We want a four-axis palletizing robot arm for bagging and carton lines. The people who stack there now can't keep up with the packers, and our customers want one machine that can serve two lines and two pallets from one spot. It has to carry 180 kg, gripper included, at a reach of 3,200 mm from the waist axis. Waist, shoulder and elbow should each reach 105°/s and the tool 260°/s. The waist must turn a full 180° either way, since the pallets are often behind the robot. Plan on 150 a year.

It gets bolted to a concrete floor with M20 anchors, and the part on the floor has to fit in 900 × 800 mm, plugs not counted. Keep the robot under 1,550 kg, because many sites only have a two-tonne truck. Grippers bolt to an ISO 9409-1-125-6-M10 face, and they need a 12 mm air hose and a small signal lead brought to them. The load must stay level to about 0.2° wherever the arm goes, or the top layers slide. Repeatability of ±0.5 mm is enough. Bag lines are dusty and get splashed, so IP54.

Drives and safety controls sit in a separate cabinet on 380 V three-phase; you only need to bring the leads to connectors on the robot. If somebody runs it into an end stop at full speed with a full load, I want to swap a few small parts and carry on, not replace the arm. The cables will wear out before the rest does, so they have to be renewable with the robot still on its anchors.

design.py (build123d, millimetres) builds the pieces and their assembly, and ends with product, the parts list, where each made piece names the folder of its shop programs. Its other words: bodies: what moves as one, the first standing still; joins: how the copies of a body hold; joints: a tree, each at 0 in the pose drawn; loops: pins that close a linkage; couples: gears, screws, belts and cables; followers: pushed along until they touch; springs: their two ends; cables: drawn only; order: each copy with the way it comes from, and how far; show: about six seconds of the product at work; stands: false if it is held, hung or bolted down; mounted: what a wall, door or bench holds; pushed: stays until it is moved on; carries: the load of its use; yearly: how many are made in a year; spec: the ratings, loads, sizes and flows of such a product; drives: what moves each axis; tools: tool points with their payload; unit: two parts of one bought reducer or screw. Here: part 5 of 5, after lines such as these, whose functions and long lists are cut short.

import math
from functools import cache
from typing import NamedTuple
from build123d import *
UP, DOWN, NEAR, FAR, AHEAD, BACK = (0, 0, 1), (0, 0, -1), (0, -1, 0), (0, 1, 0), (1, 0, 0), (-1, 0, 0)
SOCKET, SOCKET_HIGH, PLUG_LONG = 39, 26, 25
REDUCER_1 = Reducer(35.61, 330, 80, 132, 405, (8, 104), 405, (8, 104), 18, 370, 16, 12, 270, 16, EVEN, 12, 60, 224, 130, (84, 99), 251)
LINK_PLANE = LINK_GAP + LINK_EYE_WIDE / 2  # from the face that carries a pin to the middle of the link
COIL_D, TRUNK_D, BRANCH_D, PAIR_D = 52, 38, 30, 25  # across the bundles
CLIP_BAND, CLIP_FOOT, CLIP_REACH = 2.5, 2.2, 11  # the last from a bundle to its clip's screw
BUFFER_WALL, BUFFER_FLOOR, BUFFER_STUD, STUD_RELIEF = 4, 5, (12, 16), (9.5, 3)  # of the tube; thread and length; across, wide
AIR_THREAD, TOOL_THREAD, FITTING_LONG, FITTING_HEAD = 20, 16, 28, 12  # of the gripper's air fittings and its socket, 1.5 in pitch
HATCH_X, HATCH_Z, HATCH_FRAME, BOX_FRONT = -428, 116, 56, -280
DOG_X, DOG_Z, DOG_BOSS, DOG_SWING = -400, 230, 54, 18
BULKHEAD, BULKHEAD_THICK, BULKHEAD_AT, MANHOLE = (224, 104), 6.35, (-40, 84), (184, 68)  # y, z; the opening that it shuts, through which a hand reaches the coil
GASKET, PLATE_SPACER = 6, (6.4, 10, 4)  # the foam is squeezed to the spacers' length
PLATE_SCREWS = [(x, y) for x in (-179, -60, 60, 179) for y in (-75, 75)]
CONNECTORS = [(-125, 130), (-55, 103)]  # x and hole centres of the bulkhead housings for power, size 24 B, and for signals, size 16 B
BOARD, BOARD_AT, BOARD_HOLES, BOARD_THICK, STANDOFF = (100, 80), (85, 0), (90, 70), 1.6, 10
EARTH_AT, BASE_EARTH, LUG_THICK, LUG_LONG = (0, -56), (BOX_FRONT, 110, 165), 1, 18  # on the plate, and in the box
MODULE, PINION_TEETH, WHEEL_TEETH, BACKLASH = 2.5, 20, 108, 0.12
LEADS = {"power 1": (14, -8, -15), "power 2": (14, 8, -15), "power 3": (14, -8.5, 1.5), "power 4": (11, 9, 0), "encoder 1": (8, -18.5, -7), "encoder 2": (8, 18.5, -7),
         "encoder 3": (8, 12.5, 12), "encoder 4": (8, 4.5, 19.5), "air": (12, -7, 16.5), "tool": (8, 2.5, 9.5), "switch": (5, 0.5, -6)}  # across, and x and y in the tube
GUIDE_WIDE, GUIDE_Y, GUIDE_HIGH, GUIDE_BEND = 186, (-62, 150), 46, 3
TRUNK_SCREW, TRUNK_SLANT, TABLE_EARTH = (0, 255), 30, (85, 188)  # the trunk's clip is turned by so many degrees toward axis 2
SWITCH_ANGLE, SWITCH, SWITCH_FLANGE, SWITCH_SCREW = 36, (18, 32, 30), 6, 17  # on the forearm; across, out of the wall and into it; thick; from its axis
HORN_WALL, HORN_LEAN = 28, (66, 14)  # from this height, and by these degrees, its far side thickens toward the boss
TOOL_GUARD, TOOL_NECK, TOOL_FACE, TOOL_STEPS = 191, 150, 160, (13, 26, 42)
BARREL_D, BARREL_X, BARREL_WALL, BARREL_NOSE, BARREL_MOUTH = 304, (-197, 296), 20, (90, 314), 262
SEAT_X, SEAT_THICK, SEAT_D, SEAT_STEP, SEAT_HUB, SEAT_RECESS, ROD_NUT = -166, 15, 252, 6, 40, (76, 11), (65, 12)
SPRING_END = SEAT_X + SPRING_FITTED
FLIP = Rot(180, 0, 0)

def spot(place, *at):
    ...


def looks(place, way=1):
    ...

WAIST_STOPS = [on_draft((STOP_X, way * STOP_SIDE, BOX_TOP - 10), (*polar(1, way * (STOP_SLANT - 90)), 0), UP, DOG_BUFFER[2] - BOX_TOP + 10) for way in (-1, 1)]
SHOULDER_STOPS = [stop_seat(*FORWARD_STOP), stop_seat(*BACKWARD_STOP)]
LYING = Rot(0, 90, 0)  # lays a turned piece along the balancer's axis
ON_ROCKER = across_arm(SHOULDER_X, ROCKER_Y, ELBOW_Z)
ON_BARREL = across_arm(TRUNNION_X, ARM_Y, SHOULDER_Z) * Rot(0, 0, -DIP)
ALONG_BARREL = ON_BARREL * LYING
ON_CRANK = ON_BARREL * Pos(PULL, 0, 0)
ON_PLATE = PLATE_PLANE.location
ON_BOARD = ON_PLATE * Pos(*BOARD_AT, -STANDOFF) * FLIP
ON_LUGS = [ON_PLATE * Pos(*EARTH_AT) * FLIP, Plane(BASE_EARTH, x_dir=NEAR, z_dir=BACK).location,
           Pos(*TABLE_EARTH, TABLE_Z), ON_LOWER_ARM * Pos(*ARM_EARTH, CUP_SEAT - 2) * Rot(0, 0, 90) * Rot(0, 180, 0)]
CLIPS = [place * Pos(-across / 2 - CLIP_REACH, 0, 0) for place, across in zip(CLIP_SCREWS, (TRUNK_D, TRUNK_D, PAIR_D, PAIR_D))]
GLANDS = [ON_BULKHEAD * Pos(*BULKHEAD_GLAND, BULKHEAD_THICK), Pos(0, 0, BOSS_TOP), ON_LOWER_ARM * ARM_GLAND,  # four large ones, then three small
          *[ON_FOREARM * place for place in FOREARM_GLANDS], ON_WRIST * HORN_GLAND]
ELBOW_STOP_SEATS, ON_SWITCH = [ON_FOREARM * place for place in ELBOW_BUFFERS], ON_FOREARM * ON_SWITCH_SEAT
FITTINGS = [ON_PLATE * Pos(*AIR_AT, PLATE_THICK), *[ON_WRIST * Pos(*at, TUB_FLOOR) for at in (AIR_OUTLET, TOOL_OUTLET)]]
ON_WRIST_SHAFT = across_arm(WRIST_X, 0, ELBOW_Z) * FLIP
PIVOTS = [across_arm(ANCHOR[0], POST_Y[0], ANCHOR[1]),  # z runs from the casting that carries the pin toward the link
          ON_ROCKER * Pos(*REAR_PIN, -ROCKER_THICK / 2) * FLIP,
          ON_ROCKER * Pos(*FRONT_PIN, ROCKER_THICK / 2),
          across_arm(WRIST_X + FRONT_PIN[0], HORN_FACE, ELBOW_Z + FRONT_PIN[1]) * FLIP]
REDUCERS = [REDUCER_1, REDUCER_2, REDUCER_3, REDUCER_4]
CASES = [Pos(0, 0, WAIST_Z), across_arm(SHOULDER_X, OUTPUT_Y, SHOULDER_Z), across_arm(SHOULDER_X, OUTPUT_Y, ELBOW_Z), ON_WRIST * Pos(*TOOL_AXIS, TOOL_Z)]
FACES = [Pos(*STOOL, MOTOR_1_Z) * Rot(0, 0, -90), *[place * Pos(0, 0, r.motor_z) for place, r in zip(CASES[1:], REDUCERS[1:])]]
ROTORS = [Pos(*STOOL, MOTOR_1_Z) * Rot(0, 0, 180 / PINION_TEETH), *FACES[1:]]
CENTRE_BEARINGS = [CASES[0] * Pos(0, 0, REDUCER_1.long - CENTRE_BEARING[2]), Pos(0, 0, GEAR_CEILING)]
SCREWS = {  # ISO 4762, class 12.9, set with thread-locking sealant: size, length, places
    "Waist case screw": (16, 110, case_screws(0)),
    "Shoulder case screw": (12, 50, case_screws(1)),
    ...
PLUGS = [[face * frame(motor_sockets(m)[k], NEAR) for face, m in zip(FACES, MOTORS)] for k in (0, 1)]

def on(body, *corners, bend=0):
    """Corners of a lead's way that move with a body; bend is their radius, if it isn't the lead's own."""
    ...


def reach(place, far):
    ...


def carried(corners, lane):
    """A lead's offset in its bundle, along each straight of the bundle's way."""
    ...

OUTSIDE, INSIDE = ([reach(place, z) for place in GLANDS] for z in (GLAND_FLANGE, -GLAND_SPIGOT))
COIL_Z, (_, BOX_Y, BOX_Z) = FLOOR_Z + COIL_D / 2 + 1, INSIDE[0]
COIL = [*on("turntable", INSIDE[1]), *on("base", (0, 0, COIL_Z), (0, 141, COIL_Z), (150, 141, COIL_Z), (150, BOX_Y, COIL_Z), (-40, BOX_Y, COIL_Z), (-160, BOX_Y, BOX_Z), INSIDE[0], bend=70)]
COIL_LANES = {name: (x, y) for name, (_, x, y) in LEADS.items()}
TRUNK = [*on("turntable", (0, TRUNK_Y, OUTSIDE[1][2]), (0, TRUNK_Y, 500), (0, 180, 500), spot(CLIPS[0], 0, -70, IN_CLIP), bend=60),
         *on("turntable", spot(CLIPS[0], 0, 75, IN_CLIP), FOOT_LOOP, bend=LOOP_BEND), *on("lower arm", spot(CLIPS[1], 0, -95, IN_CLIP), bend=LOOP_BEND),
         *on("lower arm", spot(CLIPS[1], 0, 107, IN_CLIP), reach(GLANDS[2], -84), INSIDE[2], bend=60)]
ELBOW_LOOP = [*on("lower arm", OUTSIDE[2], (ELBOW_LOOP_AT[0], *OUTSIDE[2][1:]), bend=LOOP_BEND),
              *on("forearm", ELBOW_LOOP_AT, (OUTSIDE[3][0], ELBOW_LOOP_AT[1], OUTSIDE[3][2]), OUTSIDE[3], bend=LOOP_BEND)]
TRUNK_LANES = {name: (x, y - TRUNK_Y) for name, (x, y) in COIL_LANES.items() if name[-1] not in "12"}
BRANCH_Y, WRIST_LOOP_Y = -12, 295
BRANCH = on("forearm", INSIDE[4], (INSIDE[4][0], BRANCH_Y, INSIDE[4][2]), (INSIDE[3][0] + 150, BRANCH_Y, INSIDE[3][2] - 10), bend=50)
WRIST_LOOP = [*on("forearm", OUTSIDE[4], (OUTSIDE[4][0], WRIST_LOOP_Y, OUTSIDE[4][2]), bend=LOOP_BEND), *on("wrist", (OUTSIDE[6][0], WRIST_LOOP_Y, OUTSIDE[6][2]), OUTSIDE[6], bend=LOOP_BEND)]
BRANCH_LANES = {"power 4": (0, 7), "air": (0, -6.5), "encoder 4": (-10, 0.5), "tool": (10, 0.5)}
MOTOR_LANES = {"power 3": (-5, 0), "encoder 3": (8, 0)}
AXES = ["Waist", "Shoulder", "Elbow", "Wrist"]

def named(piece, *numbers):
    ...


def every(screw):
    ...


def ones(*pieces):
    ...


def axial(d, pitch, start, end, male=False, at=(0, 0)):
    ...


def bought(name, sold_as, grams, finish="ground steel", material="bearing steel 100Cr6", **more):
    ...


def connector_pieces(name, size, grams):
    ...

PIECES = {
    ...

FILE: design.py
    **bought("Air union", "push-in bulkhead union for a 12 mm air hose, M20 x 1.5, with sealing ring", 70, "nickel", "brass C360", threads=[axial(AIR_THREAD, 1.5, 0, -FITTING_LONG, True)]),
    **bought("Tool socket", "panel socket, 8 poles 30 V 2 A, M16 x 1.5, with sealing ring", 40, "nickel", "brass C360", threads=[axial(TOOL_THREAD, 1.5, 0, -FITTING_LONG, True)]),
    **connector_pieces("Power connector", "size 24 B, 12 poles 690 V 70 A, 8 brake poles and earth", 420),
    **connector_pieces("Signal connector", "size 16 B, 40 poles 250 V 10 A", 290),
    **bought("Earth lug", "serrated crimp ring lug for the earth wire, 4 mm2, M6", 2, "tin", "copper"),
    **bought("Standoff", "hexagon standoff M3 x 10, male-female", 2, "brass", "brass C360", threads=[axial(3, 0.5, 0, -4.5, True), axial(3, 0.5, STANDOFF, STANDOFF - 7)]),
    **bought("Plate spacer", "spacer sleeve {} x {} x {}".format(*PLATE_SPACER), 1.5, "zinc steel", "mild steel S235"),
    "Eye set screw": {"bought": "ISO4026 M6x6", "finish": "blackened steel"},
    **{name: {"bought": f"ISO4762 M{size}x{long}", "finish": "blackened steel"} for name, (size, long, _) in SCREWS.items()},
}


def motor_fixed(k):
    """The standing parts of motor k + 1."""
    name, n = ("Motor", k + 1) if k < 3 else ("Wrist motor", 1)
    return [f"{name} {part}-{n}" for part in ("housing", "stator", "brake", "encoder")] + named(name + " bearing", 2 * n - 1, 2 * n)


def motor_part(k, part):
    return f"Motor {part}-{k + 1}" if k < 3 else f"Wrist motor {part}-1"


def motor_plugs(k):
    return [f"Power plug-{k + 1}" if k < 3 else "Wrist power plug-1", f"Encoder plug-{k + 1}"]


def motor_bolts(k):
    return named("Motor screw", *range(4 * k + 1, 4 * k + 5)) if k < 3 else every("Wrist motor screw")


def case_parts(k):
    return ones(AXES[k] + " reducer case") + named(AXES[k] + " main bearing", 1, 2)


def carrier_parts(k):
    return ones(AXES[k] + " reducer carrier") + named(AXES[k] + " cycloidal disc", 1, 2) + named(AXES[k] + " crank", 1, 2, 3)


def motor_side(k):
    """What moves with the casting that carries motor and reducer case."""
    return [*motor_fixed(k), *motor_bolts(k), motor_part(k, "O-ring"), *motor_plugs(k), *case_parts(k), f"{AXES[k]} case O-ring-1", *every(AXES[k] + " case screw")]


def output_side(k, bolts):
    return [*carrier_parts(k), *ones(AXES[k] + " output O-ring", AXES[k] + " dowel"), *every(bolts)]


def pin_side(n):
    return [f"Link pin-{n}", f"Link spacer-{n}", f"Link cone spacer-{n}", f"Link nut-{n}", *named("Link bearing cone", 2 * n - 1, 2 * n)]


def eye_side(n):
    return [f"Link circlip-{n}", f"Link seal-{n}", *named("Link bearing cup", 2 * n - 1, 2 * n)]


INSERTS = [*named("Coil insert", 1, 2), *named("Trunk insert", 1, 2), "Branch insert-1", "Motor insert-1", "Branch insert-2"]
HALVES = named("Gland half", *range(1, 9)) + named("Small gland half", *range(1, 7))


def gland_parts(k):
    return [*HALVES[2 * k:2 * k + 2], INSERTS[k]]


def gland_screws(k):
    return every("Gland screw")[4 * k:4 * k + 4]


def glands(*numbers):
    return [part for k in numbers for part in gland_parts(k) + gland_screws(k)]


GEAR_SCREWS = ["Pinion screw-1", "Input gear screw-1", "Input gear screw-2", "Wrist gear screw-1"]
INPUT_GEARS = ones("Pinion", "Shoulder input gear", "Elbow input gear", "Wrist input gear")
BODIES = {
    "base": [*ones("Base", "Cable tube", "Waist gear bearing outer ring"), *output_side(0, "Base screw")],
    "turntable": [*ones("Turntable", "Cable guide", "Cable clip", "Tube seal", "Post cap", "Centre bearing outer ring"), *motor_side(0), *motor_side(1), *pin_side(1), *every("Guide screw"), *every("Trunnion screw"),
                  *named("Trunnion pin", 1, 2), *named("Trunnion cap", 1, 2), *named("Trunnion bearing inner ring", 1, 2), *named("Grease plug", 1, 2, 9, 10), *named("Shoulder buffer", 1, 2),
                  *named("Pair clip", 1, 2), *named("Clip screw", 1, 3, 4), "Earth lug-3", "Earth screw-3", *glands(1)],
    "lower arm": [*ones("Lower arm", "Rocker journal", "Rocker cone spacer", "Rocker nut", "Crank pin", "Eye bearing inner ring", "Foot ring", "Head ring"), *output_side(1, "Foot screw"), *output_side(2, "Head screw"),
                  *every("Journal screw"), *every("Crank pin screw"), *named("Rocker bearing cone", 1, 2), *named("Crank spacer", 1, 2), *named("Small cap", 6, 7), *named("Grease plug", 3, 4), "Drain plug-2",
                  "Cable clip-2", "Clip screw-2", "Earth lug-4", "Earth screw-4", *glands(2)],
    "forearm": ["Forearm-1", *motor_side(2), *named("Pivot bearing cup", 1, 2), *named("Pivot circlip", 1, 2), *named("Pivot seal", 1, 2), *named("Small cap", 8, 9, 10), *named("Grease plug", 5, 6),
                *named("Elbow buffer", 1, 2), "Limit switch-1", *every("Switch screw"), *glands(3, 4, 5)],
    "wrist": [*ones("Wrist housing", "Wrist shaft", "Wrist sleeve", "Pivot spacer", "Pivot nut", "Tool socket"), "Small cap-3", "Grease plug-7", *glands(6), "Air union-2", *motor_side(3), *pin_side(4), *every("Wrist shaft screw"),
              *named("Pivot bearing cone", 1, 2), *named("Wrist cap", 1, 2)],
    "flange": ["Tool flange-1", "Grease plug-8", *output_side(3, "Flange screw")],
    "rocker": [*ones("Rocker", "Rocker seal", "Hub cap", "Stop post"), *every("Hub cap screw"), *named("Rocker bearing cup", 1, 2), *pin_side(2), *pin_side(3), *named("Small cap", 1, 2)],
    "rear link": ["Rear link-1", *eye_side(1), *eye_side(2), *named("Eye cap", 1, 2)],
    "top link": ["Top link-1", *eye_side(3), *eye_side(4), *named("Small cap", 4, 5)],
    "barrel": [*ones("Balancer barrel", "Balancer cover", "Guide bar", "Guide bar screw", "Rod bush", "Outer spring", "Middle spring", "Inner spring"), *every("Cover screw"), *named("Trunnion bearing outer ring", 1, 2), *named("Grease plug", 11, 12)],
    "rod": ones("Pull rod", "Spring seat", "Rod nut", "Guide bush", "Rod eye", "Eye set screw", "Eye bearing outer ring") + ["Link circlip-5"],
    "centre gear": [*ones("Waist input gear", "Centre wheel", "Wheel key", "Waist gear bearing inner ring", "Centre bearing inner ring")],
    **{f"rotor {k + 1}": [motor_part(k, "rotor"), motor_part(k, "key"), INPUT_GEARS[k], GEAR_SCREWS[k]] for k in range(4)},
    "dog": ones("Stop dog"),
}

PRESSED = {
    "Turntable-1": [*ones("Post cap", "Tube seal"), *named("Trunnion cap", 1, 2)],
    "Lower arm-1": named("Small cap", 6, 7),
    "Forearm-1": [*named("Small cap", 8, 9, 10), *named("Pivot bearing cup", 1, 2), *named("Pivot seal", 1, 2)],
    "Wrist housing-1": ["Small cap-3", *named("Wrist cap", 1, 2)],
    "Rocker-1": [*named("Small cap", 1, 2), *named("Rocker bearing cup", 1, 2), *ones("Rocker seal", "Stop post")],
    "Rear link-1": [*named("Link bearing cup", 1, 2, 3, 4), *named("Link seal", 1, 2), *named("Eye cap", 1, 2)],
    "Top link-1": [*named("Link bearing cup", 5, 6, 7, 8), *named("Link seal", 3, 4), *named("Small cap", 4, 5)],
    "Balancer barrel-1": ["Rod bush-1", *named("Trunnion bearing outer ring", 1, 2)],
    "Pull rod-1": ["Guide bush-1"], "Rod eye-1": ["Eye bearing outer ring-1"], "Cable tube-1": ["Tube liner-1"],
    "Waist input gear-1": ones("Centre wheel", "Centre bearing inner ring"),
    **{axis + " reducer carrier-1": [axis + " dowel-1"] for axis in AXES},
}


def hinge(name, on, moves, place, way=1, **more):
    return {"name": name, "type": "hinge", "on": on, "moves": moves, "at": spot(place), "axis": looks(place, way), **more}


# The elbow's range is its travel against the lower arm, whose pad meets a buffer just past either end: no stop loads the levelling links.
# Folded, the wrist is about 165 mm from the shoulder's housing, and a crash into the buffer takes up 135 of them.
# The controller also keeps the forearm between 20 degrees above the level and 105 below it; at 22 above, the rocker's post trips the limit switch.
JOINTS = [
    hinge("waist", "base", "turntable", CASES[0], range=[-180, 180]),
    hinge("shoulder", "turntable", "lower arm", CASES[1], range=[-90, 45], after={"elbow": -25}),
    hinge("elbow", "lower arm", "forearm", CASES[2], range=[-69, 110], after={"shoulder": -45}),  # at most 20 more than the shoulder leans forward: past 65 only as the shoulder goes on to -90
    hinge("wrist pivot", "forearm", "wrist", ON_WRIST_SHAFT),
    hinge("flange", "wrist", "flange", CASES[3], range=[-360, 360]),
    hinge("rocker", "lower arm", "rocker", ON_ROCKER),
    hinge("rear link", "turntable", "rear link", PIVOTS[0] * Pos(0, 0, LINK_PLANE)),
    hinge("top link", "rocker", "top link", PIVOTS[2] * Pos(0, 0, LINK_PLANE)),
    hinge("trunnion", "turntable", "barrel", ON_BARREL),
    {"name": "rod", "type": "slide", "on": "barrel", "moves": "rod", "at": spot(ALONG_BARREL, 0, 0, BARREL_NOSE[1]), "axis": looks(ALONG_BARREL)},
    hinge("centre gear", "turntable", "centre gear", CENTRE_BEARINGS[1]),
    *[hinge(f"rotor {k + 1}", on, f"rotor {k + 1}", FACES[k]) for k, on in enumerate(("turntable", "turntable", "forearm", "wrist"))],
    hinge("dog", "base", "dog", Pos(DOG_X, 0, DOG_Z), range=[-DOG_SWING, DOG_SWING]),
]


def put(what, way=None, travel=60):
    return {"put": [what] if isinstance(what, str) else list(what), **({"from": list(way), "travel": travel} if way else {})}


def group(name, *steps):
    return {"group": name, "steps": list(steps)}


def bolt(name, way):
    return put(every(name), way, SCREWS[name][1] + 30)


def bearing(name, n):
    return [f"{name} bearing cup-{n}", f"{name} bearing cone-{n}"]


def motor_group(k):
    shaft_way, socket_way = looks(FACES[k], -1), looks(PLUGS[0][k])
    return group(f"motor {k + 1}", put([*motor_fixed(k), motor_part(k, "rotor")]), put(motor_part(k, "O-ring"), shaft_way, 100), put(motor_part(k, "key"), looks(ROTORS[k] * LYING), 120),
                 put(INPUT_GEARS[k], shaft_way, 100), put(GEAR_SCREWS[k], shaft_way, 110), put(motor_plugs(k), socket_way, 80))


def fit_motor(k):
    return [put(f"@motor {k + 1}", looks(FACES[k]), 300), put(motor_bolts(k), looks(FACES[k]), 360)]


def reducer_group(k, *more):
    return group(f"reducer {k + 1}", put(case_parts(k) + carrier_parts(k) + ones("Waist gear bearing outer ring", "Waist gear bearing inner ring") * (k == 0)), put(f"{AXES[k]} case O-ring-1", looks(CASES[k]), 80),
                 put(ones(AXES[k] + " output O-ring", AXES[k] + " dowel"), looks(CASES[k], -1), 30), *more)


def fit_buffers(name, places):
    return [put(f"{name}-{n}", looks(place), BUFFER_STUD[1] + 4) for n, place in enumerate(places, 1)]


def gland_group(k):
    """The halves close round the insert and its leads."""
    (first, second, insert), side = gland_parts(k), looks(GLANDS[k] * Rot(-90, 0, 0))
    return group(f"gland {k + 1}", put(first), put(insert, side), put(second, side))


def fit_gland(k, *path):
    return [{"put": parts, "path": list(path)} if path else put(parts, looks(GLANDS[k]), 25) for parts in ([f"@gland {k + 1}"], gland_screws(k))]


def fill_eye(n):
    """Circlip, bearings, seal and spacers of link pivot n."""
    out, back = looks(PIVOTS[n - 1]), looks(PIVOTS[n - 1], -1)
    return [put(f"Link circlip-{n}", out), put(bearing("Link", 2 * n - 1), back), put(f"Link cone spacer-{n}", out), put(bearing("Link", 2 * n), out), put(f"Link seal-{n}", back), put(f"Link spacer-{n}", back)]


def fill_pivot(n, way):
    """One side of the forearm's eye."""
    return [put(part, way) for part in (f"Pivot circlip-{n}", bearing("Pivot", n), f"Pivot seal-{n}")]


def close_pivot(n, head_cap, nut_cap):
    out, back = looks(PIVOTS[n - 1]), looks(PIVOTS[n - 1], -1)
    return [put(f"Link pin-{n}", back, 160 if n < 4 else 140), put(f"Link nut-{n}", out, 30), put(head_cap, back, 12), put(nut_cap, out, 12)]


NOSE_WAY, TAIL_WAY = looks(ALONG_BARREL), looks(ALONG_BARREL, -1)
THROUGH_HATCH = [[-60, 0, 0], [0, 0, HATCH_Z - BULKHEAD_AT[1]], [-200, 0, 0]]
ORDER = [
    *[motor_group(k) for k in range(4)],
    reducer_group(0, put("Drain O-ring-1", DOWN, 30), put("Waist input gear-1", UP), put("Wheel key-1", AHEAD, 160), put("Centre wheel-1", UP),
                  put(ones("Centre bearing outer ring", "Centre bearing inner ring"), UP), put("Cable tube-1", DOWN, 200), bolt("Tube screw", DOWN), put("Tube liner-1", DOWN)),
    *[reducer_group(k) for k in (1, 2, 3)],
    group("connector plate", put("Connector plate-1"), put(ones("Power connector", "Power connector seal", "Signal connector", "Signal connector seal", "Air union"), BACK), bolt("Connector screw", BACK), put("Earth lug-1", AHEAD), put("Earth screw-1", AHEAD),
          put(named("Standoff", 1, 2, 3, 4), AHEAD), put("Battery board-1", AHEAD), bolt("Board screw", AHEAD),
          put("Battery gasket-1", BACK), put(named("Plate spacer", 9, 10), BACK), put("Battery cover-1", BACK), bolt("Battery screw", BACK)),
    group("foot", put("Base-1"), *fit_buffers("Buffer", WAIST_STOPS), put("Stop dog-1", UP, 100), put("Dog screw-1", UP, 100), put("Drain plug-1", FAR, 30),
          put("Earth lug-2", BACK, 200), put("Earth screw-2", BACK, 200)),
    group("pedestal", put("Turntable-1"), put("Tube seal-1", DOWN, 100), put("@reducer 1", DOWN, 150), bolt("Waist case screw", DOWN), put("@foot", DOWN, 120), bolt("Base screw", DOWN),
          put("Floor cover-1", DOWN), bolt("Floor screw", DOWN)),
    put("@pedestal"),
    {"put": ["Cable guide-1"], "path": [[0, 0, 3], [0, 165, 0], [0, 0, 700]]}, bolt("Guide screw", UP), put(named("Grease plug", 1, 2), UP, 30), *fit_buffers("Shoulder buffer", SHOULDER_STOPS),
    *fit_motor(0),
    put(named("Grease plug", 9, 10), NEAR), put("@reducer 2", FAR, 200), bolt("Shoulder case screw", FAR),
    group("lower arm", put("Lower arm-1"), put("Drain plug-2", AHEAD, 30), put(named("Grease plug", 3, 4), FAR, 120)),
    put("@lower arm", FAR, 200), put("Foot ring-1", FAR, 110), bolt("Foot screw", FAR), *fit_motor(1),
    group("forearm", put("Forearm-1"), *fit_buffers("Elbow buffer", ELBOW_STOP_SEATS), put("@reducer 3", FAR, 150), bolt("Elbow case screw", FAR), put(named("Grease plug", 5, 6), NEAR, 30),
          *fill_pivot(1, NEAR), put("Pivot spacer-1", FAR, 130), *fill_pivot(2, FAR)),
    put("@forearm", NEAR, 200), put("Head ring-1", FAR, 110), bolt("Head screw", FAR), *fit_motor(2),
    put("Rocker journal-1", FAR), bolt("Journal screw", FAR),
    group("rocker", put("Rocker-1"), put("Stop post-1", NEAR, 100), put(bearing("Rocker", 1), NEAR), put("Rocker cone spacer-1", FAR), put(bearing("Rocker", 2), FAR), put("Rocker seal-1", NEAR)),
    put("@rocker", FAR, 200), put("Rocker nut-1", FAR), put("Hub cap-1", FAR, 20), bolt("Hub cap screw", FAR),
    group("wrist", put("Wrist housing-1"), put(["Grease plug-7", "Air union-2", "Tool socket-1"], UP, 80),
          put("@reducer 4", DOWN), bolt("Wrist case screw", DOWN), put("Tool flange-1", DOWN), bolt("Flange screw", DOWN), put("Grease plug-8", DOWN)),
    put("@wrist", AHEAD, 200), put("Wrist shaft-1", NEAR, 260), bolt("Wrist shaft screw", NEAR), put("Wrist sleeve-1", FAR, 80), put("Pivot nut-1", FAR), put("Wrist cap-1", NEAR, 20), put("Wrist cap-2", FAR, 20),
    group("rear link", put("Rear link-1"), *fill_eye(1), *fill_eye(2)),
    put("@rear link", BACK, 250), *close_pivot(1, "Post cap-1", "Eye cap-1"), *close_pivot(2, "Small cap-1", "Eye cap-2"),
    group("top link", put("Top link-1"), *fill_eye(3), *fill_eye(4)),
    put("@top link", UP, 200), *close_pivot(3, "Small cap-2", "Small cap-4"), *close_pivot(4, "Small cap-3", "Small cap-5"), *fit_motor(3),
    # The loom goes in here, ready made: its plugs pass the open holes one by one, and a draw wire leads it through the arms. Glands and clips then close round it from outside.
    *[gland_group(k) for k in range(len(GLANDS))],
    *fit_gland(1, [0, 0, 45], [0, 150, 0], [0, 0, 400]), *[step for k in range(2, 7) for step in fit_gland(k)], put("Limit switch-1", FAR, 70), bolt("Switch screw", FAR),
    put(["Cable clip-1", *named("Pair clip", 1, 2), "Earth lug-3"], UP), put([*named("Clip screw", 1, 3, 4), "Earth screw-3"], UP), put(["Cable clip-2", "Earth lug-4"], FAR, 120), put(["Clip screw-2", "Earth screw-4"], FAR, 120),
    put(named("Small cap", 6, 7), NEAR, 20), put(named("Small cap", 8, 9, 10), FAR, 20),
    group("bulkhead", put("Bulkhead-1"), *fit_gland(0)),
    {"put": ["Bulkhead gasket-1"], "path": THROUGH_HATCH}, put(named("Plate spacer", 11, 12, 13, 14), BACK), {"put": ["@bulkhead"], "path": THROUGH_HATCH}, bolt("Bulkhead screw", BACK),
    group("rod", put("Pull rod-1"), put("Guide bush-1", TAIL_WAY), put("Spring seat-1", TAIL_WAY, 90), put("Rod nut-1", TAIL_WAY)),
    group("cover", put("Balancer cover-1"), put("Guide bar-1", NOSE_WAY), bolt("Guide bar screw", TAIL_WAY)),
    group("eye", put("Rod eye-1"), put(ones("Eye bearing outer ring", "Eye bearing inner ring"), NEAR), put("Link circlip-5", NEAR), put("Crank spacer-1", NEAR), put("Crank spacer-2", FAR)),
    group("balancer", put("Balancer barrel-1"), put("Rod bush-1", NOSE_WAY), *[put([f"Trunnion bearing outer ring-{n}", f"Trunnion bearing inner ring-{n}"], way) for n, way in ((1, NEAR), (2, FAR))],
          *[put(size + " spring-1", TAIL_WAY, 500) for size in ("Outer", "Middle", "Inner")], put("@rod", TAIL_WAY, 600), put("@eye", NOSE_WAY), put("Eye set screw-1", NEAR), put("@cover", TAIL_WAY, 260), bolt("Cover screw", TAIL_WAY)),
    put("@balancer", TAIL_WAY, 900), put("Trunnion pin-1", NEAR, 130), put("Trunnion pin-2", FAR, 130), put(named("Trunnion screw", 1, 2, 3, 4), NEAR), put(named("Trunnion screw", 5, 6, 7, 8), FAR),
    put("Trunnion cap-1", NEAR, 20), put("Trunnion cap-2", FAR, 20), put("Crank pin-1", FAR, 160), bolt("Crank pin screw", FAR), put(named("Grease plug", 11, 12), TAIL_WAY, 30),
    put("Plate gasket-1", BACK), put(named("Plate spacer", *range(1, len(PLATE_SCREWS) + 1)), BACK), put("@connector plate", BACK, 100), bolt("Plate screw", BACK),
]

# Supply rails; drives, safety board and stop button are in the cabinet, and reach the base by its two connectors.
#   380 V three-phase, from a fused drive for each motor: 25 A rated and 52 A peak on axes 1 to 3 (4 mm2, 60 A plugs), 7 A and 18 A on axis 4 (1.5 mm2, 30 A plug); power leads 1 to 4
#   Earth: a core in each power lead to its motor and the casting under it, and a wire each to the connector plate, the base, and from the turntable to the lower arm
#   24 V, 5 A: 1.2 A for each brake, from the brake output of its drive; a screened pair in the same power lead
#   5 V, 1 A: 0.25 A for each encoder, from the cabinet's supply; signal lead, J5 and the 1.5 A fuse of the battery board, J1 to J4, encoder leads 1 to 4
#   3.6 V from the lithium cell on the battery board: 0.1 mA for each encoder's turn count; a pair in the same encoder lead
#   24 V, 2 A, fused, and six inputs and outputs for the gripper, from the cabinet; signal connector, tool lead, socket under the wrist. Its air comes by the 12 mm hose.
#   Each winding's PTC protector is read through its encoder, and trips the drive. The arm has no fan.
#   24 V, 30 mA, from the safety board, for the forearm's limit switch; signal connector, switch lead. Its two outputs stop the drives as the stop button does.
#   Stop button, enabling switch and fence: two channels on the safety board, which open the drives' contactors and drop the brakes.
BEND = 3.5  # radius of a single lead's bends, in diameters
ENCODER_HEADERS, SIGNAL_HEADER, HEADER_HIGH = [(x, 27) for x in (-33, -11, 11, 33)], (-26, 4), 8  # on the battery board


def beside(corners, lane):
    """The corners of a lead that runs at that offset in a bundle."""
    lanes, way = carried(corners, lane), []
    for (_, a, _), (body, b, bend), (_, c, _), lane in zip(corners, corners[1:], corners[2:], lanes):
        before, after = (b - a).normalized(), (c - b).normalized()
        mitre, inward = before + after, after - before * after.dot(before)
        way.append((body, b + lane - before * (lane.dot(mitre) / before.dot(mitre)), bend - lane.dot(inward) / max(inward.length, 0.01)))
    return [*on(corners[0][0], corners[0][1] + lanes[0]), *way, *on(corners[-1][0], corners[-1][1] + lanes[-1])]


def lead(d, finish, corners):
    """A lead through its corners, each rounded to its bend."""
    headings = [(b[1] - a[1]).normalized() for a, b in zip(corners, corners[1:])]
    way = [(*corners[0][:2], headings[0])]
    for (body, corner, bend), before, after in zip(corners[1:], headings, headings[1:]):
        half, radius = math.radians(before.get_angle(after)) / 2, bend or BEND * d
        way.append((body, corner - before * radius * math.tan(half), before))
        if half > 0.4:
            way.append((body, corner + (after - before).normalized() * radius * (1 / math.cos(half) - 1), (before + after).normalized()))
        if half > 0.01:
            way.append((body, corner + after * radius * math.tan(half), after))
    way.append((*corners[-1][:2], headings[-1]))
    return {"d": d, "finish": finish, "through": [[body, [round(v, 1) for v in at], [round(v, 3) for v in heading]] for body, at, heading in way]}


# All leads are of torsion grade. In the connector box they lie still, behind the bulkhead's gland.
BOX_X, INSERT_X = -335, reach(ON_PLATE, -12)[0]
IN_BOX = on("base", OUTSIDE[0], (BOX_X, BOX_Y, BOX_Z), *[(x, -CONNECTORS[0][0], BOX_Z) for x in (BOX_X, INSERT_X)], bend=60)
# The pairs for motors 1 and 2 arch away beside the trunk, and come back through their clips and round the boss.
PAIR_AT = (12, -12)
PAIRS = [on("turntable", *[(way * PAIR_AT[0], PAIR_AT[1], high) for high in (OUTSIDE[1][2], 512)], (x, 165, 512), (x, 165, z), (x, 80, z), *[(way * 77, y, z) for y in (20, GUIDE_Y[0])], bend=50)
         for way, (x, _, z) in zip((-1, 1), (reach(clip, PAIR_D / 2 + CLIP_BAND) for clip in CLIPS[2:]))]
LAST_CORNERS = {  # from the bundle to the last corner before the plug
    "power 1": [(-73, -135, 410), (-199, -160, 430)], "encoder 1": [(-84, -96, 410), (-130, -98, 445), (-130, -98, 750)],
    "power 2": [(73, -135, 410), (280, -232, 425)], "encoder 2": [(84, -96, 410), (150, -120, 440), (280, -342, 490)],
    "power 3": [*[spot(GLANDS[5], *MOTOR_LANES["power 3"], z) for z in (-85, 85)], (400, -120, 1805)],
    "encoder 3": [*[spot(GLANDS[5], *MOTOR_LANES["encoder 3"], z) for z in (-60, 55)], (400, -150, 1840), (330, -330, 1870)],
    "power 4": [(1790, -164, 2064)], "encoder 4": [(1826, 0, 2052), (1830, -133, 2180)], "switch": []}
LEAD_ENDS = {**{f"{kind} {k + 1}": (body, plugs[k], PLUG_LONG) for kind, plugs in zip(("power", "encoder"), PLUGS) for k, body in enumerate(("turntable", "turntable", "forearm", "wrist"))},
             "air": ("wrist", FITTINGS[1], FITTING_HEAD), "tool": ("wrist", FITTINGS[2], FITTING_HEAD), "switch": ("forearm", ON_SWITCH * FLIP, SWITCH[2] + PLUG_LONG)}


def in_base(name):
    """A lead's way from the connector plate to the head of the tube; the encoder leads loop back to the board, so that the plate comes out."""
    way = beside(COIL + IN_BOX, (*COIL_LANES[name], 0))[::-1]
    x, _, z = way[2][1]
    if name.startswith("power"):
        return way
    if name.startswith("encoder"):
        k = int(name[-1]) - 1
        end, turn, top = spot(ON_BOARD, *ENCODER_HEADERS[3 - k], BOARD_THICK + HEADER_HIGH), 84 - 8 * k, 178 - 8 * k
        return on("base", end, (BOX_X - 30, *end[1:]), (BOX_X - 30, end[1], top), (x, turn, top), (x, turn, z), bend=25) + way[2:]
    end = reach(FITTINGS[0], -FITTING_LONG) if name == "air" else (INSERT_X, -CONNECTORS[1][0], z)
    return on("base", end, (x, *end[1:])) + way[2:]


def long_lead(name):
    (d, x, y), (body, end, high), way = LEADS[name], LEAD_ENDS[name], in_base(name)
    if name in TRUNK_LANES:
        way += beside(TRUNK + ELBOW_LOOP + on("forearm", (INSIDE[3][0], BRANCH_Y, INSIDE[3][2])), (*TRUNK_LANES[name], 0))
    else:
        way += beside(PAIRS[x > 0], (x - math.copysign(PAIR_AT[0], x), y - PAIR_AT[1], 0))
    if name in BRANCH_LANES:
        lane = (BRANCH_LANES[name][0], 0, BRANCH_LANES[name][1])
        way += beside(BRANCH, lane)[::-1] + beside(WRIST_LOOP + on("wrist", reach(GLANDS[6], -HORN_WALL)), lane)
    last = on(body, *LAST_CORNERS[name], reach(end, high + BEND * d + 8)) if name in LAST_CORNERS else on(body, (*spot(end)[:2], way[-1][1].Z))
    return lead(d, "blue plastic" if name == "air" else "black rubber", way + last + on(body, reach(end, high)))


def to_lug(k, before):
    return [spot(ON_LUGS[k], x, 0, 3) for x in (-LUG_LONG - before, 4 - LUG_LONG)]


EARTH_LANE = beside(TRUNK, (16.5, -1.5, 0))[3:8]  # the lower arm's earth wire rides in the trunk, through both its clips
SIGNAL_ENDS = [ON_PLATE * Pos(CONNECTORS[1][0], 24, -12) * FLIP, ON_BOARD * Pos(*SIGNAL_HEADER, BOARD_THICK + HEADER_HIGH)]
CABLES = [*[long_lead(name) for name in LEADS],
          lead(9, "grey plastic", on("base", spot(SIGNAL_ENDS[0]), reach(SIGNAL_ENDS[0], 44), reach(SIGNAL_ENDS[1], 36), spot(SIGNAL_ENDS[1]))),
          lead(3.6, "green plastic", on("base", *[spot(ON_PLATE, CONNECTORS[0][0], -51, z) for z in (-12, -34)], *to_lug(0, 25))),  # earth of the plate
          lead(3.6, "green plastic", on("base", *[spot(ON_PLATE, CONNECTORS[0][0], 34, z) for z in (-12, -60)], (-350, 165, 180), *to_lug(1, 37))),  # earth of the base
          lead(3.6, "green plastic", on("turntable", *to_lug(2, 20)[::-1], (EARTH_LANE[0][1].X, TABLE_EARTH[1], EARTH_LANE[0][1].Z)) + EARTH_LANE[1:-1]  # earth of the lower arm
               + on("lower arm", (EARTH_LANE[-2][1] + EARTH_LANE[-1][1]) / 2, spot(ON_LUGS[3], -65, 0, 35), *to_lug(3, 16))),
          *[lead(d, "black plastic", way) for d, way in ((COIL_D, COIL), (TRUNK_D, TRUNK), (TRUNK_D, ELBOW_LOOP), (BRANCH_D, WRIST_LOOP))]]  # wrap-round braided sleeves, from gland to gland

product = {
    "name": "Four-axis palletizing robot, 180 kg, 3200 mm",
    "yearly": 150,
    "pieces": PIECES,
    "bodies": BODIES,
    "joins": [[part, host, "press"] for host, parts in PRESSED.items() for part in parts],
    "joints": JOINTS,
    "loops": [{"between": [link, carrier], "at": spot(place), "axis": looks(place)}
              for link, carrier, place in (("rear link", "rocker", PIVOTS[1] * Pos(0, 0, LINK_PLANE)), ("top link", "wrist", PIVOTS[3] * Pos(0, 0, LINK_PLANE)), ("rod", "lower arm", ON_CRANK))],
    "couples": [{"follows": "centre gear", "drive": "waist", "ratio": -REDUCER_1.ratio, "between": ["Waist input gear-1", "Waist crank-1"], "unit": True},
                {"follows": "rotor 1", "drive": "centre gear", "ratio": -WHEEL_TEETH / PINION_TEETH, "between": ["Pinion-1", "Centre wheel-1"]},
                *[{"follows": f"rotor {k + 1}", "drive": joint, "ratio": way * REDUCERS[k].ratio, "between": [INPUT_GEARS[k], AXES[k] + " crank-1"], "unit": True}
                  for k, joint, way in ((1, "shoulder", 1), (2, "elbow", -1), (3, "flange", 1))]],
    "followers": [{"joint": "dog", "between": ["Stop dog-1", "Turntable-1"], "pushed": True}],
    "springs": [{"copy": size + " spring-1", "from": ["rod", spot(ALONG_BARREL, 0, 0, SEAT_X + k * SEAT_STEP)], "to": ["barrel", spot(ALONG_BARREL, 0, 0, SPRING_END + k * SEAT_STEP)]} for k, size in enumerate(("Outer", "Middle", "Inner"))],
    # Rated is the reducer's mean torque for its life, peak 2.5 times that; through the gearing at 80 %, the motors hold 5380, 5390, 5180 and 615 N m for good.
    # At the shoulder the motor sets both, the peak with the 73 N m that 52 A give: its reducer is rated 7000 N m, and its bearing 15 kN m and 46 kN, against 12.3 kN m and 40 kN from the balancer and a waist stop.
    # At full speed the motors turn 3370, 3370, 3240 and 3510 of their 4500 rpm; past their rated speed they give those torques for the second that a move takes.
    # With 180 kg the elbow holds 3300 N m, as the top link takes the tool's overhang; the shoulder, with the balancer, 4400 at worst (30 degrees forward, forearm level), and 1800 the other way when empty.
    "drives": [{"joint": joint, "by": [motor_part(k, "stator"), motor_part(k, "rotor")], "rated": rated, "peak": peak, "speed": speed, "brake": True}
               for k, (joint, rated, peak, speed) in enumerate((("waist", 3136, 7840, 105), ("shoulder", 5390, 11200, 105), ("elbow", 3724, 9310, 105), ("flange", 600, 1500, 260)))],
    "tools": [{"on": "Tool flange-1", "at": spot(CASES[3], 0, 0, -TOOL_STEPS[2]), "payload_kg": 180}],
    "carries": [{"on": ["Tool flange-1"], "newtons": 1766}],
    "cables": CABLES,
    "order": ORDER,
    "show": [{"move": {"waist": -50, "shoulder": -45, "elbow": -5}, "seconds": 1.3},
             {"move": {"shoulder": 5, "elbow": -10}, "seconds": 1},
             {"move": {"waist": 130, "flange": 180}, "seconds": 1.8},
             {"move": {"shoulder": -68, "elbow": 35}, "seconds": 1.1},
             {"move": {"waist": 0, "shoulder": 0, "elbow": 0, "flange": 0}, "seconds": 1.5}],
    "stands": False,
    "mounted": ["Base-1"],
    "spec": {"grams": 1380000, "ip": 54, "mates": [["Tool flange-1", "PCD 125"]]},
}
